**Kick-off: bare quadcopter frame, 450 mm motor diagonal**

Builders of small inspection and survey drones buy their motors, boards and batteries separately. They need a frame to bolt them to, supplied without electronics. We expect to sell 1,000 a year.

**What it must take**
- Four motors on a 450 mm diagonal, with M3 bases of 16 and 19 mm hole spacing and propellers up to 12 inch.
- A board stack on the usual 30.5 mm M3 square, 41 by 40 mm and 30 mm high, with its leads.
- A 400 g battery up to 45 mm wide, strapped lengthways or crossways.
- A 300 g camera below the frame, with at least 100 mm between its mount and the ground.

**Loads**
- Flying mass is 1.4 kg. Each motor lifts 6.9 N at full thrust; design for twice that.
- At full thrust a motor should rise no more than 1 mm against the frame's centre, or the flight controller chases the flexing.
- A hard landing is 3 g. All 42 N may come on one end of the landing gear, or on one foot with 21 N sideways.
- People will pick the machine up by one arm, which puts 14 N sideways at the motor.

**Limits**
- 400 g for the bare frame, and 250 mm overall height.
- It must stand on a 20 degree slope, whichever way it faces.
- It works outdoors, on wet grass and in summer heat.
- A broken arm or leg must be replaceable with hand tools, and the new one must come up true without a fixture.

**Our shop**
We are a small sheet-routing and assembly shop. Our machines take sheets up to 500 by 400 mm, and they do not accept carbon laminate. Frames are put together by hand at a bench.

---

**What the loads ask for**

Each arm must carry 2 × 6.9 = 13.8 N upward at its motor. The landing gear sees more: 42 N on one end, or 42 N up with 21 N sideways at a foot. Landing loads should therefore go into the centre and not through the arms. A leg under each motor would put 42 N on an arm tip, three times the 13.8 N of flight.

**Four loose arms or one large X**

A one-piece X would need no root joints. It spans about 355 mm each way, so it takes a whole 500 by 400 mm sheet, and one broken arm scraps it. Four separate arms nest closely and can be replaced singly. Round tubes would be stiffer for their weight, but each needs a clamp at the root and a mount for its motor. A flat arm is its own motor seat.

The arms lie in a square X. Neighbouring motors are 450/√2 = 318 mm apart, which leaves 13 mm between 12 inch propellers.

**Arm material: a conflict our own machines can't close**

Carbon plate at 50 GPa is the natural choice, but our machines don't accept it. I therefore buy the arms ready cut from it, with their dowel holes reamed and fibres running along them. They are 6 mm thick and 19 mm wide between root and motor. The weakest section is across the outer root screws, where 21.6 mm of width remains: 13.8 N × 158.5 mm / 130 mm³ = 17 MPa, against roughly 400 MPa at break.

Stiffness decides it. With 151 mm free of the plates, the motor rises 6.9 × 151³ / (3 × 50,000 × 342) = 0.5 mm. Phenolic laminate, which we can cut ourselves, has about 8 GPa and would let it rise 2.9 mm. A 9 mm phenolic arm would bring that under 1 mm, but four of them would weigh about 57 g more than the carbon ones, in a frame that is already heavy.

**Roots that come up true**

Each root is clamped between two 2.5 mm plates by four M3 screws in rows 17 mm apart. Thrust pulls hardest on the outer row: 13.8 × 175.5 / 17 = 142 N, shared by two screws.

Screws alone would not set the arm. Their holes have 0.2 mm of play in both plate and arm, which lets the motor wander about 2.5 mm either way. Two 3 mm dowels, 21 mm apart, are pressed into the lower plate and slip into reamed 3.03 mm holes in the arm. That cuts the play at the motor to about 0.25 mm.

The outer screws take lock nuts below. The inner ones come up from below and run 5 mm into the deck posts, so they hold both arm and deck.

A 1.5 mm brace ties the two arms of each side, and front and rear stay open. If someone lifts the machine by one arm, the brace resists the arms spreading. It is too thin to be a strut; pushed the other way, the arm's own 19 mm width takes the load.

**Boards inside, battery above, camera below**

The boards stand on the lower plate and rise through a 72 mm window in the upper one. The deck is carried on 35 mm posts, which gives 43.5 mm from lower plate to deck. Motor leads leave through the 6 mm gap between the plates and run along the arms under ties.

The deck has two pairs of strap slots in each direction. The tray hangs on 50 mm posts, and a 12 mm hole in the lower plate passes the camera's lead.

**Two splayed legs**

Upright legs at the sockets' spacing would stand 88 mm apart. With the centre of mass taken at 200 mm, the machine would tip at atan(44/200) = 12 degrees. Leaning the legs 24 degrees outward puts the skids 232 mm apart, and it then tips at 30 degrees. Fore and aft, the sleeves reach 116.5 mm from the middle, which also gives 30 degrees.

Each leg is a 16 × 1 mm phenolic tube. With 42 N up and 21 N outward at the foot, 36 N acts across it. At the socket's mouth that gives 36 × 153 / 166 = 33 MPa, against roughly 100 MPa at break.

The skid is a 10 × 1 mm carbon tube, bought at length so that we needn't machine it. With 42 N at the outer end of a sleeve it sees 42 × 95 / 58 = 69 MPa, where carbon tube takes several hundred.

**Keeping the skids parallel**

A landing on one end of a skid twists the leg by 42 × 0.1165 × sin 24° = 2.0 N m. Plain clamps would rely on friction, and someone would have to set the skids by eye. Instead, the leg's head is notched for a key in its socket, and its foot forks over a web in the tee. Pinch screws take up the play and hold the leg in.

**Sheet, tube and mouldings**

The flat pieces, except for the arms, are drilled and routed from phenolic sheet, with the lower plate's dowel holes reamed. The arm has no top or bottom: two of the four are turned over, so one outline serves all corners.

Socket and tee are needed 2,000 times a year each and have bores, slits and nut pockets at angles to each other. Milled aluminium would be about twice as heavy for the same volume. I mould them in PA6-GF30, complete with their holes. In return they need draft, slides for the bores, and slits that lie on the parting plane.

Arms cut to our drawing, posts, skids, foam sleeves, silicone caps, dowels and fasteners are bought. Our shop only routes sheet and assembles, so the mouldings and the cut leg tubes must be ordered in too.

**Assembly and repair**

1. Press nuts and dowels go into the lower plate, flat on the bench.
2. The arms drop onto their dowels, and the upper plate and root screws follow.
3. Braces, tray and deck go on.
4. The sockets are screwed up from below into the press nuts.
5. Each leg is built with its skid, pushed onto its key and pinched.

A leg comes off with two pinch screws. An arm takes longer: it must lift 5.5 mm off its dowels, and the upper plate with it, so all the root screws come out, as well as the arm's two brace screws.

**Check against the brief**

- **450 mm diagonal, motor bases, 12 inch propellers:** met. The slots take screws at radii of 7 to 12 mm.
- **Board stack:** met, with 43.5 mm of height for a 30 mm stack.
- **Battery both ways:** met. A 45 mm pack passes between the deck's screw heads, which leave 50 mm.
- **Camera room, 100 mm:** met, 118 mm under the tray's screw heads.
- **Height, 250 mm:** met, 220 mm over the deck screws.
- **20 degree slope:** met by estimate at 30 degrees, to be checked with the real load.
- **Twice full thrust:** met for arm strength at 17 MPa. The root joint is to be tested.
- **1 mm rise:** met by estimate for the arm alone, about 0.5 mm from its own bending, and to be tested for the whole frame. With 70 g at its tip the arm rings near √(14,900/0.07)/2π = 73 Hz, where a phenolic one would ring at 29 Hz. A 12 inch propeller turns through about 73 Hz between hover and full thrust, so its imbalance can shake the arm: a stiffer arm or a limit on imbalance must be worked out before release. The root joint and the plates add to the rise. It must be measured with them included, and I do not clear the frame for flight before that.
- **400 g:** missed, about 451 g by estimate. The arms alone are 4 × 26.1 cm³ × 1.55 = 162 g, and the rest is about 289 g. With phenolic arms the frame would still weigh about 435 g. It comes to 451 g plus whatever the tees and any stiffer arms gain: can the buyer accept that?
- **Hard landing:** missed by the tees, and the rest is to be tested. Tubes and skids have margin in bending, but the leg's notch at its key, its fork and the lower plate round the sockets must be proved. In a tee at the worst end of its tolerances I estimate local peaks near 90 MPa, and moist nylon breaks at about 100. The pinch screws must be kept to their set torque. That margin is too thin, because a broken tee can tip the machine over with its propellers turning: the tee must be strengthened at those peaks, by an amount still to be calculated for hot, moist nylon, at the cost of a few grams, and its slit must still close on leg and skid at that torque. The model that follows still has the weaker tees, and it can't be released until they are replaced.
- **Lifting by one arm:** met for strength. Edgewise, the arm sees 14 × 151 / 361 = 6 MPa without help from the brace. Its outer dowel takes 14 × 176.5 / 21 = 118 N, or 16 MPa on the plate, where phenolic bears over 100.
- **Wet and heat:** missed by the steel fasteners, and the rest is to be tested. A socket with the largest seat, damp or hot, may hold its leg with only about 30 N. The pull of a snagged skid is still to be calculated, and the seat's ±0.06 mm must be narrowed if 30 N is too little. The steel screws, nuts and dowels will rust, sooner where they touch carbon, and must be changed to stainless.
- **Repair without a fixture:** met through dowels, keys and forks, though an arm is slow to change.

design.py (build123d, millimetres) builds the pieces and their assembly, and ends with product, the parts list, where each made piece names the folder of its shop programs. Its other words: bodies: what moves as one, the first standing still; joins: how the copies of a body hold; order: each copy with the way it comes from, and how far; carries: the load of its use; yearly: how many are made in a year; spec: the ratings, loads, sizes and flows of such a product; tools: tool points with their payload; tolerances: datums, sizes and fits that matter, by piece.

FILE: design.py

import math

from build123d import *


LAMINATE, CARBON_PLATE, CARBON_TUBE = "phenolic laminate", "3K twill carbon fibre plate, 0/90", "roll-wrapped 3K carbon fibre tube"
M3, M25 = 3, 2.5
PITCH = {M3: 0.5, M25: 0.45}
M3_HOLE, M25_HOLE = 3.2, 2.7
M3_FREE_HOLE = 3.4  # in braces and flanges, which meet nuts that are fixed
LEAD_IN = 0.3
DRAFT = 1
HALF_DRAFT = math.tan(math.radians(DRAFT / 2))  # as a slope, in slits and under the flange

# Arms. u runs from the frame's centre out along an arm, v across it, toward its lug.
MOTOR_U = 225
ARM_T, ARM_W = 6, 19
ARM_ANGLE = 45
ROOT_U, ROOT_W, ROOT_R = 44, 28, 3  # the root's end between the plates
TAPER_FROM, TAPER_TO, FLARE_FROM, BLEND_R = 76, 106, 198, 100
PAD_U, PAD_W, PAD_R = 227, 32, 20
TIP_U, TIP_W, TIP_NOTCH, TIP_R = 246, 10, 1.5, 1
SHAFT_HOLE = 7
MOTOR_SLOT_FROM, MOTOR_SLOT_TO = 7, 12  # radii: M3 motor bases of 16 and 19 spacing (2212, 2216), and 16 square
POST_U, BOLT_U, BOLT_V = 49.5, 66.5, 10
DOWEL_US, DOWEL_D, DOWEL_L = (48.5, 69.5), 3, 8  # two ISO 8734 pins set each arm within 0.15 degrees, and keep it from tipping until it is clamped
DOWEL_PRESS_HOLE, DOWEL_SLIP_HOLE = 2.97, 3.03  # reamed, in the lower plate and in the arm
LUG_U, LUG_L, LUG_V, LUG_R, LUG_ROOT_R = 145, 18, 16, 3, 2
LUG_HOLE_PITCH, LUG_HOLE_V = 8, 12
TIE_HOLE, TIE_PITCH_U, TIE_PITCH_V = 2.5, 27, 10

# Centre plates
PLATE_T, PLATE_W, PLATE_CUT, CORNER_R = 2.5, 125, 20, 1
WINDOW_W, WINDOW_R = 72, 2
NOTCH_W, NOTCH_U = 4, 62
RIM_Y, RIM_HOLE, RIM_SLOT_X, RIM_SLOT_L, RIM_SLOT_W = 54, 6, 14, 13, 3
STACK_PITCH = 30.5  # the standard M3 square of flight controllers and speed controllers
LEAD_HOLE = 12  # for leads to the tray

# Deck, tray and braces
SHEET_T = 1.5
DECK_W, DECK_CUT, DECK_HOLE = 96, 12, 19
STRAP_L, STRAP_W, STRAP_R, STRAP_AT = 34, 8, 2, (22, 38.5)
DECK_SLOT_U, DECK_SLOT_L, DECK_SLOT_W = 45, 20, 4
TRAY_W, TRAY_L, TRAY_HOLE = 54, 62, 10
TRAY_PITCH_X, TRAY_PITCH_Y = 42, 54
BRACE_X, BRACE_W, BRACE_END_W = 102, 8.5, 17  # BRACE_X is its straight inner edge
BRACE_WAIST_Y, BRACE_FLARE_Y, BRACE_R = 34, 92, 3
BRACE_END_Y, BRACE_END_CUT = 102, 10  # its end under the arm
BRACE_SLOT_X, BRACE_SLOT_Y, BRACE_SLOT_L, BRACE_SLOT_W = 10.5, 76, 17, 3

# Posts: stock aluminium standoffs
DECK_POST_L, TRAY_POST_L = 35, 50
POST_D, POST_WAIST_D, POST_END_L, POST_STEP_L = 6, 4.8, 6, 1.2
POST_THREAD_L, POST_DRILL_D, POST_DRILL_L, DRILL_POINT = 8, 2.5, 10.5, 118

# Legs and skids. Skid tube, sleeves and caps are stock parts.
LEG_D, LEG_L, LEAN, LEG_X = 16, 165, 24, 44  # LEG_X: where its axis meets the lower plate
FORK_W, KEY_W, FORK_DEPTH, FORK_R = 10, 6, 7, 3  # the leg's foot forks over a web in the tee, and its head is notched for a key in the socket
KEY_PLAY = 0.1
SKID_D, SKID_L = 10, 253
TUBE_WALL = 1
SLEEVE_D, SLEEVE_L, SLEEVE_R, SLEEVE_RIBS = 19, 95, 1.5, 5
GROOVE_W, GROOVE_DEPTH = 2, 1.5
CAP_D, CAP_L, CAP_R = 12, 11.5, 5
SLEEVE_BORE, CAP_BORE, CAP_FLOOR = 9, 9.4, 1.5  # free sizes: both stretch over the skid

# Clamps. Each M2.5 screw is tightened to about 150 N (0.07 N m over its lock nut's drag), which is 15 MPa under its head.
LEG_PLAY = 0.05  # in the leg's seat in the tee, until the screws take it up
SOCKET_GRIP = 0.03  # the flange lets the socket's collar close but little, so it is a light push fit on the leg's h8 tube
SOCKET_SEAT_BAND = 0.06  # plus or minus on that seat, gauged on conditioned mouldings
SKID_GRIP = 0.04  # the skid's slit seat springs open by this much: a light push fit
SLIT_W, TEE_SLIT_W = 2, 1.4  # at the collars' mouths
HEEL_X, SOCKET_HEEL_GAP, TEE_HEEL_GAP = 2.2, 0.5, 0.7  # beyond each screw the ears have heels, which meet if it is overtightened
CLAMP_SEAT, TEE_EAR_SEAT, HEAD_HOLE = 5.3, 3.7, 5  # from the middle of the slit to a head or nut, and the head's counterbore
TRAP_AF, RIB_AF, RIB_W, RIB_H = 5.2, 4.7, 1, 1.8  # a nut's hexagon pocket, and the ramped ribs that crush to keep it there

# Leg socket. Depths run down the leg from the plate.
SOCKET_D, SOCKET_L = 20.5, 24
SOCKET_STOP, SOCKET_THROAT = 5, 13  # the shoulder that the leg stands against
SLIT_END = 1
FLANGE_W, FLANGE_L, FLANGE_T, FLANGE_R = 36, 37, 3.5, 3
FLANGE_PITCH_X, FLANGE_PITCH_Y = 26.5, 28
SOCKET_BLEND_R = 2  # between collar and flange
EAR_OFFSET, EAR_DEPTHS, EAR_R, EAR_NECK = 13, (7, 18), 4, 6.5
EAR_W, EAR_EDGE_R, EAR_BLEND_R = 17, 0.8, 1

# Tee. Heights run up the leg from the skid's axis.
TEE_BARREL_D, TEE_BARREL_L = 13, 43
TEE_COLLAR_D, TEE_H, TEE_BAND_D, TEE_BAND_H = 19.5, 26, 20, 3
TEE_TAPER_FROM, TEE_TAPER_TO, TEE_TAPER_T = 2, 14, 12
TEE_STOP = 7  # the floors that the leg's prongs stand on
TEE_CORE_D, TEE_CORE_H = 11.5, 12  # coring in the web between them
TEE_EAR_X, TEE_EAR_H, TEE_EAR_W, TEE_EAR_R = 12.5, 21.5, 8, 2
TEE_EAR_TIP_T, TEE_EAR_ROOT_T, TEE_EAR_ROOT_X = 10, 17, 4.5  # the ears thicken into the collar
TEE_NECK_H = 8
TEE_BLEND_R = 1

# Bought fasteners
BUTTON_D, BUTTON_H, BUTTON_TOP_D, BUTTON_RIM = 5.7, 1.65, 2.8, 0.25  # ISO 7380 M3
COLLAR_HEAD_D, COLLAR_HEAD_RIM = 6.9, 0.7  # ISO 7380-2 M3, whose collar spreads its load on the nylon
CAP_HEAD_D, CAP_HEAD_H = 4.5, 2.5  # ISO 4762 M2.5
KEY_AF, KEY_DEPTH = 2, 1.1
LOCK_NUTS = {M3: (5.5, 2.4, 5.2, 4), M25: (5, 2.3, 4.7, 3.5)}  # ISO 10511 M3, and M2.5 as sold: the hexagon's flats and height, the crown's diameter and height
PRESS_NUT_D, LUG_NUT_H = 5.3, 0.7
PRESS_HOLE, LUG_NUT_SHANK, PLATE_NUT_H, PLATE_NUT_SHANK = 4.2, 3.5, 1.5, 2
KNURL_D = 4.4  # over the press nuts' teeth, which are drawn as a plain shank
SHORT_L, ROOT_SCREW_L = 8, 16
CLAMP_SCREW_L, EAR_SCREW_L = 16, 12  # each passes its lock nut by two pitches or more

# Levels above the floor
LEG_SPAN = TEE_STOP + LEG_L + SOCKET_STOP
BELLY_Z = SLEEVE_D / 2 + LEG_SPAN * math.cos(math.radians(LEAN))
ARM_Z = BELLY_Z + PLATE_T
UPPER_Z = ARM_Z + ARM_T
POST_Z = UPPER_Z + PLATE_T
DECK_Z = POST_Z + DECK_POST_L
TRAY_Z = BELLY_Z - TRAY_POST_L - SHEET_T

UP = (Align.CENTER, Align.CENTER, Align.MIN)
DOWN = (Align.CENTER, Align.CENTER, Align.MAX)
OVER = Rot(180, 0, 0)
QUARTERS = [(1, -1), (1, 1), (-1, 1), (-1, -1)]  # front right, rear right, rear left, front left


def on_arms(u, v):
    """Where a point of the arm lies in the frame, for each of the four arms."""
    point = Vector(u, -v).rotate(Axis.Z, ARM_ANGLE)
    return [(sx * point.X, sy * point.Y) for sx, sy in QUARTERS]


def square(pitch_x, pitch_y, x=0):
    return [(x + sx * pitch_x / 2, sy * pitch_y / 2) for sx, sy in QUARTERS]


POST_HOLES = on_arms(POST_U, BOLT_V) + on_arms(POST_U, -BOLT_V)
BOLT_HOLES = on_arms(BOLT_U, BOLT_V) + on_arms(BOLT_U, -BOLT_V)
LUG_HOLE_US = (LUG_U - LUG_HOLE_PITCH / 2, LUG_U + LUG_HOLE_PITCH / 2)
BRACE_HOLES = [point for u in LUG_HOLE_US for point in on_arms(u, LUG_HOLE_V)]
DOWEL_HOLES = [point for u in DOWEL_US for point in on_arms(u, 0)]
TRAY_HOLES = square(TRAY_PITCH_X, TRAY_PITCH_Y)
FLANGE_HOLES = [(side * x, y) for side in (1, -1) for x, y in square(FLANGE_PITCH_X, FLANGE_PITCH_Y, LEG_X)]
SLEEVE_Y = TEE_BARREL_L / 2  # caps and sleeves fill the skid from each end to the tee, and so centre it
LEG_SEAT_R = (LEG_D + LEG_PLAY) / 2
SOCKET_SEAT_R = (LEG_D - SOCKET_GRIP) / 2
LEG_PLANE = Plane.XY.rotated((0, -LEAN, 0))  # in the socket: z runs up the leg


def corners_at(sketch, *points):
    """The corners of a sketch that lie nearest to these points."""
    return [sketch.sketch_local.vertices().sort_by_distance((x, y, 0))[0] for x, y in points]


def both_sides(x, y):
    return (x, y), (x, -y)


def octagon(width, cut):
    """A square with its corners cut off."""
    with BuildSketch() as outline:
        Rectangle(width, width)
        chamfer(outline.vertices(), cut)
        fillet(outline.vertices(), CORNER_R)
    return outline.sketch


def make_arm():
    """One piece for all four corners: two are turned over, so that every lug faces its brace."""
    edge = [(ROOT_U, ROOT_W / 2), (TAPER_FROM, ROOT_W / 2), (TAPER_TO, ARM_W / 2), (FLARE_FROM, ARM_W / 2), (PAD_U, PAD_W / 2), (TIP_U, TIP_W / 2)]
    lug_ends = (LUG_U - LUG_L / 2, LUG_U + LUG_L / 2)
    with BuildPart() as arm:
        with BuildSketch() as outline:
            with BuildLine():
                Polyline(*reversed(edge), *[(u, -v) for u, v in edge])
                ThreePointArc((TIP_U, -TIP_W / 2), (TIP_U - TIP_NOTCH, 0), (TIP_U, TIP_W / 2))
            make_face()
            with Locations((LUG_U, LUG_V / 2)):
                Rectangle(LUG_L, LUG_V)
            for corner, radius in zip(edge, (ROOT_R, BLEND_R, BLEND_R, BLEND_R, PAD_R, TIP_R)):
                fillet(corners_at(outline, *both_sides(*corner)), radius)
            fillet(corners_at(outline, *[(u, LUG_V) for u in lug_ends]), LUG_R)
            fillet(corners_at(outline, *[(u, ARM_W / 2) for u in lug_ends]), LUG_ROOT_R)
        extrude(amount=ARM_T)
        with BuildSketch():
            with Locations((MOTOR_U, 0)):
                Circle(SHAFT_HOLE / 2)
                with PolarLocations((MOTOR_SLOT_FROM + MOTOR_SLOT_TO) / 2, 4, ARM_ANGLE):
                    SlotCenterToCenter(MOTOR_SLOT_TO - MOTOR_SLOT_FROM, M3_HOLE)
        extrude(amount=ARM_T, mode=Mode.SUBTRACT)
        with Locations(*both_sides(POST_U, BOLT_V), *both_sides(BOLT_U, BOLT_V)):
            Hole(M3_HOLE / 2)
        with Locations(*[(u, 0) for u in DOWEL_US]):
            Hole(DOWEL_SLIP_HOLE / 2)
        with Locations(*[(u, LUG_HOLE_V) for u in LUG_HOLE_US]):
            Hole(PRESS_HOLE / 2)
        with Locations(*square(TIE_PITCH_U, TIE_PITCH_V, LUG_U)):
            Hole(TIE_HOLE / 2)
    return arm.part


def make_lower_plate():
    """Carries the arms, the leg sockets, the tray and the builder's board stack."""
    with BuildPart() as plate:
        extrude(octagon(PLATE_W, PLATE_CUT), PLATE_T)
        with Locations(*POST_HOLES, *BOLT_HOLES, *TRAY_HOLES, *square(STACK_PITCH, STACK_PITCH)):
            Hole(M3_HOLE / 2)
        with Locations(*DOWEL_HOLES):
            Hole(DOWEL_PRESS_HOLE / 2)
        with Locations(*FLANGE_HOLES):
            Hole(PRESS_HOLE / 2)
        Hole(LEAD_HOLE / 2)
    return plate.part


def make_upper_plate():
    """A ring that clamps the arm roots; the board stack rises through its window."""
    with BuildPart() as plate:
        extrude(octagon(PLATE_W, PLATE_CUT), PLATE_T)
        with BuildSketch() as window:
            Rectangle(WINDOW_W, WINDOW_W)
            for angle in (ARM_ANGLE, -ARM_ANGLE):
                SlotOverall(2 * NOTCH_U, NOTCH_W, rotation=angle)
            fillet(window.vertices().sort_by_distance((0, 0, 0))[:8], WINDOW_R)
        extrude(amount=PLATE_T, mode=Mode.SUBTRACT)
        with BuildSketch():
            with Locations(*square(2 * RIM_SLOT_X, 2 * RIM_Y)):
                SlotOverall(RIM_SLOT_L, RIM_SLOT_W)
        extrude(amount=PLATE_T, mode=Mode.SUBTRACT)
        with Locations(*both_sides(0, RIM_Y)):
            Hole(RIM_HOLE / 2)
        with Locations(*POST_HOLES, *BOLT_HOLES):
            Hole(M3_HOLE / 2)
    return plate.part


def make_deck():
    """Takes the battery, strapped either way through its slots."""
    with BuildPart() as deck:
        extrude(octagon(DECK_W, DECK_CUT), SHEET_T)
        with BuildSketch():
            for radius in STRAP_AT:
                with PolarLocations(radius, 4):
                    RectangleRounded(STRAP_W, STRAP_L, STRAP_R)
            with PolarLocations(DECK_SLOT_U, 4, ARM_ANGLE):
                SlotOverall(DECK_SLOT_L, DECK_SLOT_W)
        extrude(amount=SHEET_T, mode=Mode.SUBTRACT)
        Hole(DECK_HOLE / 2)
        with Locations(*POST_HOLES):
            Hole(M3_HOLE / 2)
    return deck.part


def make_tray():
    """Hangs under the frame, for a camera or a small load."""
    with BuildPart() as tray:
        with BuildSketch():
            RectangleRounded(TRAY_W, TRAY_L, CORNER_R)
        extrude(amount=SHEET_T)
        Hole(TRAY_HOLE / 2)
        with Locations(*TRAY_HOLES):
            Hole(M3_HOLE / 2)
    return tray.part


def make_brace():
    """Ties the two arms of one side. Its origin is the middle of its straight inner edge."""
    edge = [(BRACE_W, BRACE_WAIST_Y), (BRACE_END_W, BRACE_FLARE_Y), (BRACE_END_W, BRACE_END_Y), (BRACE_END_CUT, BRACE_END_Y), (0, BRACE_END_Y - BRACE_END_CUT)]
    flare = math.degrees(math.atan2(BRACE_FLARE_Y - BRACE_WAIST_Y, BRACE_END_W - BRACE_W))
    with BuildPart() as brace:
        with BuildSketch() as outline:
            Polygon(*edge, *[(x, -y) for x, y in reversed(edge)], align=None)
            for corner, radius in zip(edge, (BLEND_R, BRACE_R, BRACE_R, BRACE_R, BRACE_R)):
                fillet(corners_at(outline, *both_sides(*corner)), radius)
            for end in (1, -1):
                with Locations((BRACE_SLOT_X, end * BRACE_SLOT_Y)):
                    SlotOverall(BRACE_SLOT_L, BRACE_SLOT_W, rotation=end * flare, mode=Mode.SUBTRACT)
        extrude(amount=SHEET_T)
        with Locations(*[(x - BRACE_X, y) for x, y in BRACE_HOLES if x > 0]):
            Hole(M3_FREE_HOLE / 2)
    return brace.part


def post(length):
    """A waisted post, tapped M3 at both ends."""
    point = POST_DRILL_D / 2 / math.tan(math.radians(DRILL_POINT / 2))
    end = [
        (0, POST_DRILL_L + point), (POST_DRILL_D / 2, POST_DRILL_L), (POST_DRILL_D / 2, POST_THREAD_L), (M3 / 2, POST_THREAD_L),
        (M3 / 2, LEAD_IN), (M3 / 2 + LEAD_IN, 0), (POST_D / 2 - LEAD_IN, 0), (POST_D / 2, LEAD_IN),
        (POST_D / 2, POST_END_L), (POST_WAIST_D / 2, POST_END_L + POST_STEP_L),
    ]
    with BuildPart() as body:
        with BuildSketch(Plane.XZ):
            Polygon(*end, *[(r, length - z) for r, z in reversed(end)], align=None)
        revolve(axis=Axis.Z)
    return body.part


def make_deck_post():
    return post(DECK_POST_L)


def make_tray_post():
    return post(TRAY_POST_L)


def tube(diameter, length):
    with BuildPart() as body:
        with BuildSketch():
            Circle(diameter / 2)
            Circle(diameter / 2 - TUBE_WALL, mode=Mode.SUBTRACT)
        extrude(amount=length)
        chamfer([face.outer_wire().edge() for face in body.faces().filter_by(Plane.XY)], LEAD_IN)
    return body.part


def make_leg_tube():
    """Its foot is at z = 0, and +x points outward. Fork and notch lie in one plane, and so set the skid fore and aft."""
    with BuildPart() as leg:
        add(tube(LEG_D, LEG_L))
        with BuildSketch(Plane.YZ):
            RectangleRounded(FORK_W, 2 * FORK_DEPTH, FORK_R)
        extrude(amount=LEG_D, both=True, mode=Mode.SUBTRACT)
        with BuildSketch(Plane.YZ):
            with Locations((0, LEG_L)):
                SlotOverall(2 * FORK_DEPTH, KEY_W, rotation=90)
        extrude(amount=LEG_D, mode=Mode.SUBTRACT)
    return leg.part


def make_skid_tube():
    return tube(SKID_D, SKID_L)


def nut_trap():
    """The room for an M2.5 nut, from its seat at z = 0 upward, with a corner toward x. Two ribs lead it in and grip its flats."""
    with BuildPart() as trap:
        with BuildSketch():
            RegularPolygon(TRAP_AF / 2, 6, major_radius=False)
        extrude(amount=EAR_W / 2)
        for angle in (0, 180):
            with BuildSketch(Plane.YZ.rotated((0, 0, angle))):
                Polygon((RIB_AF / 2, 0), (TRAP_AF / 2, 0), (TRAP_AF / 2, RIB_H), (RIB_AF / 2, RIB_H - 2 * LEAD_IN), align=None)
            extrude(amount=RIB_W / 2, both=True, mode=Mode.SUBTRACT)
    return trap.part


def socket_bore(beyond=0):
    """The leg's straight seat with its lead-in and key, the drafted throat above it, and the drafted slit with its round end and heels."""
    mouth, top, reach = -SOCKET_L - LEAD_IN - beyond, LEG_D, EAR_OFFSET + EAR_R
    narrow = SLIT_W / 2 - HALF_DRAFT * (SOCKET_L - SLIT_END)
    wide = SLIT_W / 2 + HALF_DRAFT * (LEAD_IN + beyond)
    across = Plane(LEG_PLANE * Plane.YZ.location)
    with BuildPart() as bore:
        with BuildSketch(across):
            Polygon((-wide, mouth), (wide, mouth), (narrow, -SLIT_END), (-narrow, -SLIT_END), align=None)
            with Locations((0, -SLIT_END)):
                Circle(narrow)
        extrude(amount=-EAR_OFFSET - HEEL_X)
        with BuildSketch(across):
            with Locations((0, mouth)):
                Rectangle(SOCKET_HEEL_GAP, -SLIT_END - mouth, align=(Align.CENTER, Align.MIN))
        extrude(amount=-reach)
        with BuildSketch(LEG_PLANE * Plane.XZ.location):
            Polygon(
                (0, mouth), (SOCKET_SEAT_R + LEAD_IN, mouth), (SOCKET_SEAT_R + LEAD_IN, -SOCKET_L), (SOCKET_SEAT_R, LEAD_IN - SOCKET_L),
                (SOCKET_SEAT_R, -SOCKET_STOP), (SOCKET_THROAT / 2, -SOCKET_STOP), (SOCKET_THROAT / 2 - 2 * HALF_DRAFT * (top + SOCKET_STOP), top), (0, top), align=None)
        revolve(axis=Axis((0, 0, 0), LEG_PLANE.z_dir))
        with BuildSketch(across.offset(SOCKET_THROAT / 2 - LEAD_IN)):
            with Locations((0, -SOCKET_STOP)):
                SlotOverall(2 * (FORK_DEPTH - LEAD_IN), KEY_W - KEY_PLAY, rotation=90)
                Rectangle(KEY_W - KEY_PLAY, top, align=(Align.CENTER, Align.MIN))
        extrude(amount=LEG_D, mode=Mode.SUBTRACT)
    return bore.part


def socket_ear():
    """A round ear about z, with its neck toward +x."""
    with BuildPart() as ear:
        with BuildSketch() as outline:
            Circle(EAR_R)
            Rectangle(2 * EAR_R, EAR_NECK, align=(Align.MIN, Align.CENTER))
            fillet(corners_at(outline, *both_sides(EAR_R / 2, EAR_NECK / 2)), CORNER_R)
        extrude(amount=EAR_W / 2, both=True, taper=DRAFT)
        fillet(ear.faces().filter_by(Plane.XY).edges().filter_by_position(Axis.X, -EAR_R, 1.9 * EAR_R), EAR_EDGE_R)
    return ear.part


def flange_holes():
    """Cored along the leg, and so oblong that an upright screw passes."""
    depth, slant = FLANGE_T + LEAD_IN, math.tan(math.radians(LEAN))
    with BuildPart() as holes:
        with BuildSketch():
            with Locations(*square(FLANGE_PITCH_X, FLANGE_PITCH_Y, -slant * FLANGE_T / 2)):
                SlotCenterToCenter(slant * FLANGE_T, M3_FREE_HOLE)
        extrude(amount=depth * math.hypot(1, slant), dir=-LEG_PLANE.z_dir)
    return holes.part


def make_leg_socket():
    """A slit collar, whole all round where it meets its flange. Its origin is where the leg's axis meets the plate, and +x points outward."""
    ear_plane = Plane(LEG_PLANE * Plane.XZ.location)
    ears = [(-EAR_OFFSET, -depth) for depth in EAR_DEPTHS]
    underside = Plane(origin=(0, FLANGE_PITCH_Y / 2, -FLANGE_T), z_dir=(0, -HALF_DRAFT, 1))
    with BuildPart() as socket:
        with BuildSketch(Plane.XY.offset(-FLANGE_T / 2)) as flange:
            Trapezoid(FLANGE_W, FLANGE_L / 2, 90 - DRAFT, align=(Align.CENTER, Align.MIN))
            fillet(flange.vertices().group_by(Axis.Y)[-1], FLANGE_R)
            mirror(about=Plane.XZ)
        extrude(amount=FLANGE_T, dir=LEG_PLANE.z_dir, both=True)
        split(bisect_by=underside, keep=Keep.TOP)
        with BuildSketch(LEG_PLANE.offset(-SOCKET_L)):
            Circle(SOCKET_D / 2)
        extrude(amount=SOCKET_L + SOCKET_D / 2)
        chamfer(socket.faces().sort_by(Axis.Z)[0].edges(), LEAD_IN)
        split(bisect_by=Plane.XY, keep=Keep.BOTTOM)
        fillet(socket.edges().filter_by(GeomType.ELLIPSE).sort_by_distance((0, 0, -FLANGE_T))[0], SOCKET_BLEND_R)
        split(bisect_by=Plane.XZ, keep=Keep.BOTTOM)
        mirror(about=Plane.XZ)
        with Locations(*[ear_plane.location * Pos(x, y) for x, y in ears]):
            add(socket_ear())
        fillet(socket.edges(Select.NEW), EAR_BLEND_R)
        add(socket_bore(), mode=Mode.SUBTRACT)
        with BuildSketch(ear_plane):
            with Locations(*ears):
                Circle(M25_HOLE / 2)
        extrude(amount=EAR_W, both=True, mode=Mode.SUBTRACT)
        with BuildSketch(ear_plane.offset(CLAMP_SEAT)):
            with Locations(*ears):
                Circle(HEAD_HOLE / 2)
        extrude(amount=EAR_W / 2, taper=-DRAFT, mode=Mode.SUBTRACT)
        with Locations(*[ear_plane.location * Pos(x, y, -CLAMP_SEAT) * OVER for x, y in ears]):
            add(nut_trap(), mode=Mode.SUBTRACT)
        add(flange_holes(), mode=Mode.SUBTRACT)
    return socket.part


TEE_SCREWS = [(-TEE_EAR_X, TEE_EAR_H, TEE_EAR_SEAT), (TEE_EAR_X, TEE_EAR_H, TEE_EAR_SEAT), (0, TEE_NECK_H, CLAMP_SEAT)]
TEE_NUTS = [Pos(x, y, -seat) * OVER for x, y, seat in TEE_SCREWS]


def tee_leg_bore(beyond=0):
    """The leg's seat with its lead-in, less the web that the leg forks over, and the slit that runs down into the skid's seat."""
    mouth = TEE_H + LEAD_IN + beyond
    with BuildPart() as bore:
        with BuildSketch():
            Polygon((0, TEE_STOP), (LEG_SEAT_R, TEE_STOP), (LEG_SEAT_R, TEE_H - LEAD_IN), (LEG_SEAT_R + LEAD_IN, TEE_H),
                    (LEG_SEAT_R + LEAD_IN, mouth), (0, mouth), align=None)
        revolve(axis=Axis.Y)
        with BuildSketch():
            with Locations((0, TEE_STOP)):
                RectangleRounded(FORK_W - KEY_PLAY, 2 * (FORK_DEPTH - LEAD_IN), FORK_R)
        extrude(amount=LEG_D, both=True, mode=Mode.SUBTRACT)
        with BuildSketch(Plane.XZ.offset(-TEE_CORE_H)):
            Circle(TEE_CORE_D / 2)
        extrude(amount=-FORK_DEPTH, taper=-DRAFT)
        with BuildSketch(Plane.YZ):
            wide, narrow = TEE_SLIT_W / 2 + HALF_DRAFT * (mouth - TEE_H), TEE_SLIT_W / 2 - HALF_DRAFT * TEE_H
            Polygon((0, -narrow), (mouth, -wide), (mouth, wide), (0, narrow), align=None)
        extrude(amount=TEE_BARREL_L / 2, both=True)
        with BuildSketch(Plane.XY.offset(TEE_HEEL_GAP / 2), Plane.XY.offset(-TEE_HEEL_GAP / 2 - TEE_SLIT_W)):
            with Locations(*[(side * (TEE_EAR_X + HEEL_X + TEE_EAR_W / 2), TEE_EAR_H - TEE_EAR_W / 2 - LEAD_IN) for side in (1, -1)]):
                Rectangle(TEE_EAR_W, mouth, align=(Align.CENTER, Align.MIN))
        extrude(amount=TEE_SLIT_W, mode=Mode.SUBTRACT)
    return bore.part


def tee_skid_bore():
    """The skid's seat, with a lead-in at each end."""
    seat_r = (SKID_D - SKID_GRIP) / 2
    end = [(TEE_BARREL_L / 2, 0), (TEE_BARREL_L / 2, seat_r + LEAD_IN), (TEE_BARREL_L / 2 - LEAD_IN, seat_r)]
    with BuildPart() as bore:
        with BuildSketch():
            Polygon(*end, *[(-x, r) for x, r in reversed(end)], align=None)
        revolve(axis=Axis.X)
    return bore.part


def make_tee():
    """x runs along the skid, y up the leg. Screws enter from +z, cross the slit and find their nuts in hexagon pockets."""
    taper = math.degrees(math.atan2((TEE_COLLAR_D - TEE_TAPER_T) / 2, TEE_TAPER_TO - TEE_TAPER_FROM))
    wedge = [(TEE_EAR_ROOT_X, TEE_EAR_ROOT_T / 2), (TEE_EAR_X + TEE_EAR_W / 2 + 1, TEE_EAR_TIP_T / 2)]
    wedge += [(x, -z) for x, z in reversed(wedge)]
    with BuildPart() as tee:
        with BuildSketch():
            with Locations((0, TEE_EAR_H)):
                RectangleRounded(2 * TEE_EAR_X + TEE_EAR_W, TEE_EAR_W, TEE_EAR_R)
        extrude(amount=TEE_COLLAR_D / 2, both=True, taper=DRAFT)
        with BuildSketch(Plane.XZ):
            Polygon(*wedge, *[(-x, -z) for x, z in wedge], align=None)
        extrude(amount=-TEE_H, mode=Mode.INTERSECT)
        with BuildSketch():
            Polygon((0, TEE_TAPER_FROM), (TEE_COLLAR_D / 2, TEE_TAPER_FROM), (TEE_COLLAR_D / 2, TEE_H - TEE_BAND_H - (TEE_BAND_D - TEE_COLLAR_D) / 2),
                    (TEE_BAND_D / 2, TEE_H - TEE_BAND_H), (TEE_BAND_D / 2, TEE_H), (0, TEE_H), align=None)
        revolve(axis=Axis.Y)
        for side in (1, -1):
            cheek = Plane(origin=(0, TEE_TAPER_FROM, side * TEE_TAPER_T / 2), z_dir=Vector(0, 0, side).rotate(Axis.X, side * taper))
            split(bisect_by=cheek, keep=Keep.BOTTOM)
        Cylinder(TEE_BARREL_D / 2, TEE_BARREL_L, rotation=(0, 90, 0))
        fillet([e for e in tee.edges(Select.NEW) if abs(e.center().X) < TEE_COLLAR_D / 2 + 1], TEE_BLEND_R)
        add(tee_skid_bore(), mode=Mode.SUBTRACT)
        add(tee_leg_bore(), mode=Mode.SUBTRACT)
        for x, y, seat in TEE_SCREWS:
            with Locations((x, y)):
                Hole(M25_HOLE / 2)
            with BuildSketch(Plane.XY.offset(seat)):
                with Locations((x, y)):
                    Circle(HEAD_HOLE / 2)
            extrude(amount=TEE_BARREL_D / 2, taper=-DRAFT, mode=Mode.SUBTRACT)
        with Locations(*TEE_NUTS):
            add(nut_trap(), mode=Mode.SUBTRACT)
    return tee.part


GROOVES = [k * SLEEVE_L / SLEEVE_RIBS for k in range(1, SLEEVE_RIBS)]


def make_sleeve():
    """Ribbed foam that cushions the landing."""
    with BuildPart() as sleeve:
        with BuildSketch(Plane.XZ) as section:
            with Locations((SLEEVE_BORE / 2, 0)):
                Rectangle((SLEEVE_D - SLEEVE_BORE) / 2, SLEEVE_L, align=Align.MIN)
            chamfer(section.vertices().group_by(Axis.X)[0], 2 * LEAD_IN)
            fillet(section.vertices().group_by(Axis.X)[-1], SLEEVE_R)
            with Locations(*[(SLEEVE_D / 2, z) for z in GROOVES]):
                Rectangle(2 * GROOVE_DEPTH, GROOVE_W, mode=Mode.SUBTRACT)
        revolve(axis=Axis.Z)
    return sleeve.part


def make_cap():
    with BuildPart() as cap:
        Cylinder(CAP_D / 2, CAP_L, align=UP)
        fillet(cap.faces().sort_by(Axis.Z)[-1].edges(), CAP_R)
        Cylinder(CAP_BORE / 2, CAP_L - CAP_FLOOR, align=UP, mode=Mode.SUBTRACT)
        chamfer(cap.faces().sort_by(Axis.Z)[0].inner_wires()[0].edges(), LEAD_IN)
    return cap.part


def button_screw(length, collar=False):
    with BuildPart() as screw:
        with BuildSketch(Plane.XZ):
            with BuildLine():
                Polyline((BUTTON_TOP_D / 2, BUTTON_H), (0, BUTTON_H), (0, -length), (M3 / 2 - LEAD_IN, -length), (M3 / 2, LEAD_IN - length),
                         (M3 / 2, 0), (BUTTON_D / 2, 0), (BUTTON_D / 2, BUTTON_RIM))
                RadiusArc((BUTTON_TOP_D / 2, BUTTON_H), (BUTTON_D / 2, BUTTON_RIM), M3)
            make_face()
        revolve(axis=Axis.Z)
        if collar:
            Cylinder(COLLAR_HEAD_D / 2, COLLAR_HEAD_RIM, align=UP)
        with BuildSketch(Plane.XY.offset(BUTTON_H)):
            RegularPolygon(KEY_AF / 2, 6, major_radius=False)
        extrude(amount=-KEY_DEPTH, mode=Mode.SUBTRACT)
    return screw.part


def cap_screw(length):
    with BuildPart() as screw:
        Cylinder(CAP_HEAD_D / 2, CAP_HEAD_H, align=UP)
        Cylinder(M25 / 2, length, align=DOWN)
        chamfer([screw.faces().sort_by(Axis.Z)[end].edge() for end in (0, -1)], LEAD_IN)
        with BuildSketch(Plane.XY.offset(CAP_HEAD_H)):
            RegularPolygon(KEY_AF / 2, 6, major_radius=False)
        extrude(amount=-KEY_DEPTH, mode=Mode.SUBTRACT)
    return screw.part


def lock_nut(thread):
    flats, hexagon_h, crown_d, height = LOCK_NUTS[thread]
    with BuildPart() as nut:
        with BuildSketch():
            RegularPolygon(flats / 2, 6, major_radius=False)
        extrude(amount=hexagon_h)
        Cylinder(crown_d / 2, height, align=UP)
        fillet(nut.faces().sort_by(Axis.Z)[-1].edges(), 2 * LEAD_IN)
        Hole(thread / 2)
    return nut.part


def press_nut(height, shank):
    """Sits in the laminate from above. Its screw comes from below, and draws its flange onto the plate."""
    with BuildPart() as nut:
        Cylinder(PRESS_NUT_D / 2, height, align=UP)
        Cylinder(KNURL_D / 2, shank, align=DOWN)
        chamfer([nut.faces().sort_by(Axis.Z)[end].edge() for end in (0, -1)], LEAD_IN)
        Hole(M3 / 2)
    return nut.part


def make_dowel():
    with BuildPart() as dowel:
        Cylinder(DOWEL_D / 2, DOWEL_L, align=UP)
        chamfer(dowel.edges().filter_by(GeomType.CIRCLE), LEAD_IN)
    return dowel.part


# Places. Of each pair, the right side comes first.
SIDES = [Rot(0, 0, 0), Rot(0, 0, 180)]
ARMS = [Pos(0, 0, ARM_Z) * Rot(0, 0, 90 * k - ARM_ANGLE) * (Pos(0, 0, ARM_T) * OVER if k % 2 else Pos()) for k in range(4)]
SOCKETS = [side * Pos(LEG_X, 0, BELLY_Z) for side in SIDES]
LEGS = [socket * Rot(0, -LEAN, 0) for socket in SOCKETS]  # z runs up the leg, from the plate
FEET = [leg * Pos(0, 0, -LEG_SPAN) for leg in LEGS]  # the same, from the skid's axis
TEES = [foot * Plane.YZ.location for foot in FEET]  # z points outward
SKID_ENDS = [foot * Rot(90 * way, 0, 0) for foot in FEET for way in (1, -1)]  # z runs out along the skid
PINCHES = [leg * Pos(-EAR_OFFSET, 0, -depth) * Rot(90, 0, 0) for leg in LEGS for depth in EAR_DEPTHS]  # z points to the screw's head

if __name__ == "__main__":
    arm, brace, deck_post, tray_post = make_arm(), make_brace(), make_deck_post(), make_tray_post()
    leg_socket, leg_tube, tee, skid_tube = make_leg_socket(), make_leg_tube(), make_tee(), make_skid_tube()
    sleeve, cap, dowel = make_sleeve(), make_cap(), make_dowel()
    short_screw, flange_screw, root_screw = button_screw(SHORT_L), button_screw(SHORT_L, collar=True), button_screw(ROOT_SCREW_L)
    clamp_screw, ear_screw = cap_screw(CLAMP_SCREW_L), cap_screw(EAR_SCREW_L)
    root_nut, clamp_nut = lock_nut(M3), lock_nut(M25)
    lug_nut, plate_nut = press_nut(LUG_NUT_H, LUG_NUT_SHANK), press_nut(PLATE_NUT_H, PLATE_NUT_SHANK)
    assembly = Compound(children=[
        Pos(0, 0, BELLY_Z) * make_lower_plate(),  # Lower plate-1
        Pos(0, 0, UPPER_Z) * make_upper_plate(),  # Upper plate-1
        Pos(0, 0, DECK_Z) * make_deck(),  # Deck-1
        Pos(0, 0, TRAY_Z) * make_tray(),  # Tray-1
        *[place * arm for place in ARMS],  # Arm
        *[side * Pos(BRACE_X, 0, ARM_Z - SHEET_T) * brace for side in SIDES],  # Brace
        *[Pos(x, y, POST_Z) * deck_post for x, y in POST_HOLES],  # Deck post
        *[Pos(x, y, TRAY_Z + SHEET_T) * tray_post for x, y in TRAY_HOLES],  # Tray post
        *[place * leg_socket for place in SOCKETS],  # Leg socket
        *[foot * Pos(0, 0, TEE_STOP) * leg_tube for foot in FEET],  # Leg tube
        *[place * tee for place in TEES],  # Tee
        *[place * Pos(0, 0, -SKID_L / 2) * skid_tube for place in SKID_ENDS[::2]],  # Skid tube
        *[place * Pos(0, 0, SLEEVE_Y) * sleeve for place in SKID_ENDS],  # Sleeve
        *[place * Pos(0, 0, SKID_L / 2 + CAP_FLOOR - CAP_L) * cap for place in SKID_ENDS],  # Cap
        *[Pos(x, y, BELLY_Z) * dowel for x, y in DOWEL_HOLES],  # Dowel
        *[Pos(x, y, POST_Z) * root_screw for x, y in BOLT_HOLES],  # Root screw
        *[Pos(x, y, BELLY_Z) * OVER * root_screw for x, y in POST_HOLES],  # Root screw
        *[Pos(x, y, BELLY_Z) * OVER * root_nut for x, y in BOLT_HOLES],  # Root nut
        *[Pos(x, y, BELLY_Z - FLANGE_T) * OVER * flange_screw for x, y in FLANGE_HOLES],  # Flange screw
        *[Pos(x, y, ARM_Z) * plate_nut for x, y in FLANGE_HOLES],  # Plate nut
        *[Pos(x, y, DECK_Z + SHEET_T) * short_screw for x, y in POST_HOLES],  # Short screw
        *[Pos(x, y, ARM_Z) * short_screw for x, y in TRAY_HOLES],  # Short screw
        *[Pos(x, y, TRAY_Z) * OVER * short_screw for x, y in TRAY_HOLES],  # Short screw
        *[Pos(x, y, ARM_Z - SHEET_T) * OVER * short_screw for x, y in BRACE_HOLES],  # Short screw
        *[Pos(x, y, UPPER_Z) * lug_nut for x, y in BRACE_HOLES],  # Lug nut
        *[place * Pos(0, 0, CLAMP_SEAT) * clamp_screw for place in PINCHES],  # Clamp screw
        *[place * Pos(*seat) * ear_screw for place in TEES for seat in TEE_SCREWS[:2]],  # Ear screw
        *[place * Pos(*TEE_SCREWS[2]) * clamp_screw for place in TEES],  # Neck screw
        *[place * Pos(0, 0, -CLAMP_SEAT) * OVER * clamp_nut for place in PINCHES],  # Clamp nut
        *[place * seat * clamp_nut for place in TEES for seat in TEE_NUTS],  # Clamp nut
    ])


def copies(piece, first, last, step=1):
    return [f"{piece}-{k}" for k in range(first, last + 1, step)]


def way(place, direction=(0, 0, 1)):
    """A direction of that place, in the frame."""
    return [round(v, 5) for v in (place * Pos(*direction)).position - place.position]


def made(folder, material, finish):
    return {"folder": folder, "material": material, "finish": finish}


def black_steel(name):
    return {"bought": name, "finish": "blackened steel"}


def stock(name, material, finish, grams):
    return {"bought": name, "material": material, "finish": finish, "grams": grams}


def tapped(thread, *spans):
    """Female threads along a piece's z."""
    return {"threads": [{"male": False, "d": thread, "pitch": PITCH[thread], "from": [0, 0, start], "to": [0, 0, end]} for start, end in spans]}


def knurled_nut(height, shank, grams):
    return stock(f"knurled M3 press nut for carbon plate, shank {KNURL_D} x {shank}", "steel", "blackened steel", grams) | tapped(M3, (height, -shank))


def standoff(length, grams):
    name = f"waisted aluminium standoff M3 x {length}, female-female, outside {POST_D}"
    return stock(name, "aluminium 6061-T6", "black anodised", grams) | tapped(M3, (0, POST_THREAD_L), (length, length - POST_THREAD_L))


ABOVE, BELOW = [0, 0, 1], [0, 0, -1]


def socket_steps(k):
    """A socket takes its nuts on the bench."""
    return [
        {"group": f"socket {k + 1}", "steps": [
            {"put": [f"Leg socket-{k + 1}"]},
            {"put": copies("Clamp nut", 1 + 2 * k, 2 + 2 * k), "from": way(PINCHES[2 * k], BELOW), "travel": 8}]},
        {"put": [f"@socket {k + 1}"], "from": BELOW, "travel": 30},
    ]


def gear_steps(k):
    """One leg with its skid is built aside, pushed onto the key in its socket and pinched."""
    n, out, back = k + 1, way(TEES[k]), way(TEES[k], BELOW)
    near, far = 2 * k + 1, 2 * k + 2
    ahead, behind = way(SKID_ENDS[2 * k]), way(SKID_ENDS[2 * k + 1])
    return [
        {"group": f"skid {n}", "steps": [
            {"put": [f"Skid tube-{n}"]},
            {"put": [f"Sleeve-{near}"], "from": ahead, "travel": 110},
            {"put": [f"Cap-{near}"], "from": ahead, "travel": 15}]},
        {"group": f"gear {n}", "steps": [
            {"put": [f"Tee-{n}"]},
            {"put": copies("Clamp nut", 5 + 3 * k, 7 + 3 * k), "from": back, "travel": 10},
            {"put": [f"@skid {n}"], "from": ahead, "travel": 160},
            {"put": [f"Sleeve-{far}"], "from": behind, "travel": 110},
            {"put": [f"Cap-{far}"], "from": behind, "travel": 15},
            {"put": [f"Leg tube-{n}"], "from": way(FEET[k]), "travel": 25},
            {"put": [*copies("Ear screw", near, far), f"Neck screw-{n}"], "from": out, "travel": 22}]},
        {"put": [f"@gear {n}"], "from": way(LEGS[k], BELOW), "travel": 25},
        {"put": copies("Clamp screw", near, far), "from": way(PINCHES[2 * k]), "travel": 22},
    ]


CARBON = "#26282a plastic"
THRUST = 2 * 6.9  # at each motor, with a safety factor of two
LANDING_G, BATTERY, CAMERA, WEIGHT = 3, 4, 3, 14
LANDING, DRAG = LANDING_G * WEIGHT, LANDING_G * WEIGHT / 2  # a tilted landing puts all of it on one end of a skid, or drags a foot sideways

product = {
    "name": "450 mm carbon fibre quadcopter frame",
    "yearly": 1000,
    "pieces": {
        "Lower plate": made("lower_plate", LAMINATE, CARBON),
        "Upper plate": made("upper_plate", LAMINATE, CARBON),
        "Deck": made("deck", LAMINATE, CARBON),
        "Tray": made("tray", LAMINATE, CARBON),
        "Arm": made("arm", CARBON_PLATE, CARBON),  # bought ready cut to drawing, its dowel holes reamed and its fibres along u
        "Brace": made("brace", LAMINATE, CARBON),
        "Deck post": standoff(DECK_POST_L, 1.6),
        "Tray post": standoff(TRAY_POST_L, 2.4),
        "Leg socket": made("leg_socket", "PA6-GF30", "black plastic"),
        "Leg tube": made("leg_tube", LAMINATE, CARBON),
        "Tee": made("tee", "PA6-GF30", "black plastic"),
        "Skid tube": stock(f"{CARBON_TUBE} {SKID_D} x {SKID_D - 2 * TUBE_WALL}, {SKID_L} long", "carbon fibre", CARBON, 11),
        "Sleeve": stock(f"ribbed EVA foam sleeve for {SKID_D} mm multirotor skids, {SLEEVE_D} x {SLEEVE_L}", "foam", "black foam", 2),
        "Cap": stock(f"round silicone end cap for {SKID_D} mm tube", "silicone", "black silicone", 0.6),
        "Dowel": stock(f"hardened dowel pin {DOWEL_D} m6 x {DOWEL_L}, steel, ISO 8734", "steel", "steel", 0.4),
        "Root screw": black_steel(f"ISO7380 M3x{ROOT_SCREW_L}"),
        "Flange screw": {**stock(f"button head screw with collar, ISO 7380-2 M3x{SHORT_L}", "steel", "blackened steel", 0.8),
                         "threads": [{"male": True, "d": M3, "pitch": PITCH[M3], "from": [0, 0, 0], "to": [0, 0, -SHORT_L]}]},
        "Short screw": black_steel(f"ISO7380 M3x{SHORT_L}"),
        "Clamp screw": black_steel(f"ISO4762 M2.5x{CLAMP_SCREW_L}"),
        "Ear screw": black_steel(f"ISO4762 M2.5x{EAR_SCREW_L}"),
        "Neck screw": black_steel(f"ISO4762 M2.5x{CLAMP_SCREW_L}"),
        "Root nut": black_steel("ISO10511 M3"),
        "Clamp nut": stock("nylon-insert lock nut M2.5, 5 across flats, 3.5 high", "steel", "blackened steel", 0.4) | tapped(M25, (0, LOCK_NUTS[M25][-1])),
        "Lug nut": knurled_nut(LUG_NUT_H, LUG_NUT_SHANK, 0.3),
        "Plate nut": knurled_nut(PLATE_NUT_H, PLATE_NUT_SHANK, 0.3),
    },
    # The kit is one rigid body with no drives, supply or cables: it locates the four rotor axes, and the builder fits motors and boards.
    "bodies": {"frame": []},
    "joins": [
        # Screws in posts and press nuts also take medium thread locker, which no join names
        *[[f"Lug nut-{k + 1}", f"Arm-{k % 4 + 1}", "press"] for k in range(8)],
        *[[nut, "Lower plate-1", "press"] for nut in copies("Plate nut", 1, 8)],
        *[[dowel, "Lower plate-1", "press"] for dowel in copies("Dowel", 1, 8)],
        *[[f"Clamp nut-{k + 1}", f"Leg socket-{k // 2 + 1}", "press"] for k in range(4)],
        *[[f"Clamp nut-{k + 5}", f"Tee-{k // 3 + 1}", "press"] for k in range(6)],
        # Key and fork take the leg's twist; the clamps take up its play and keep it in
        *[[f"Leg socket-{n}", f"Leg tube-{n}", "clamp"] for n in (1, 2)],
        *[[f"Tee-{n}", f"{piece}-{n}", "clamp"] for n in (1, 2) for piece in ("Leg tube", "Skid tube")],
        # Sleeves and caps are stretched on by hand
        *[[f"{piece}-{k + 1}", f"Skid tube-{k // 2 + 1}", "press"] for k in range(4) for piece in ("Sleeve", "Cap")],
    ],
    "order": [
        {"put": ["Lower plate-1"]},
        {"put": copies("Plate nut", 1, 8), "from": ABOVE, "travel": 5},
        {"put": copies("Dowel", 1, 8), "from": ABOVE, "travel": 5},
        # The plate lies flat on the bench, and each arm stays on its two dowels.
        *[step for n in range(1, 5) for step in (
            {"group": f"arm {n}", "steps": [{"put": [f"Arm-{n}"]}, {"put": copies("Lug nut", n, 8, 4), "from": ABOVE, "travel": 5}]},
            {"put": [f"@arm {n}"], "from": ABOVE, "travel": 20})],
        {"put": ["Upper plate-1"], "from": ABOVE, "travel": 20},
        {"put": copies("Root screw", 1, 8), "from": ABOVE, "travel": 20},
        # The frame now stands on a block under its middle: one hand turns each nut or post while the other holds the key.
        {"put": copies("Root nut", 1, 8), "from": BELOW, "travel": 10},
        {"put": copies("Deck post", 1, 8), "from": ABOVE, "travel": 10},
        {"put": copies("Root screw", 9, 16), "from": BELOW, "travel": 20},
        {"put": copies("Brace", 1, 2), "from": BELOW, "travel": 10},
        {"put": copies("Short screw", 17, 24), "from": BELOW, "travel": 12},
        {"put": copies("Tray post", 1, 4), "from": BELOW, "travel": 30},
        {"put": copies("Short screw", 9, 12), "from": ABOVE, "travel": 12},
        {"put": ["Tray-1"], "from": BELOW, "travel": 20},
        {"put": copies("Short screw", 13, 16), "from": BELOW, "travel": 12},
        {"put": ["Deck-1"], "from": ABOVE, "travel": 20},
        {"put": copies("Short screw", 1, 8), "from": ABOVE, "travel": 12},
        # The landing gear goes on last, from below, and comes off the finished frame the same way.
        *socket_steps(0),
        *socket_steps(1),
        {"put": copies("Flange screw", 1, 8), "from": BELOW, "travel": 30},
        *gear_steps(0),
        *gear_steps(1),
    ],
    "tolerances": {"Leg socket": {"features": [
        {"at": list(LEG_PLANE.from_local_coords((0, SOCKET_SEAT_R, -(SOCKET_STOP + SOCKET_L) / 2))), "size": [-SOCKET_SEAT_BAND, SOCKET_SEAT_BAND]}]}},
    "tools": [{"on": "Tray-1", "at": [0, 0, TRAY_Z], "payload_kg": 0.3}],
    "carries": [  # in a hard landing
        {"on": ["Deck-1"], "newtons": LANDING_G * BATTERY},
        {"on": ["Tray-1"], "newtons": LANDING_G * CAMERA},
        {"on": ["Upper plate-1"], "newtons": LANDING},
    ],
    "spec": {
        "grams": 400,
        "mates": [["Lower plate-1", f"holes {STACK_PITCH}"]],
        "loads": [
            *[{"on": f"Arm-{k + 1}", "newtons": THRUST, "way": ABOVE, "at": [x, y, UPPER_Z]} for k, (x, y) in enumerate(on_arms(MOTOR_U, 0))],
            {"on": "Skid tube-1", "newtons": LANDING, "way": ABOVE, "at": list((SKID_ENDS[0] * Pos(0, 0, SLEEVE_Y + SLEEVE_L)).position)},
            {"on": "Tee-2", "newtons": math.hypot(LANDING, DRAG), "way": list(Vector(-DRAG, 0, LANDING).normalized()), "at": list(FEET[1].position)},
        ],
    },
}
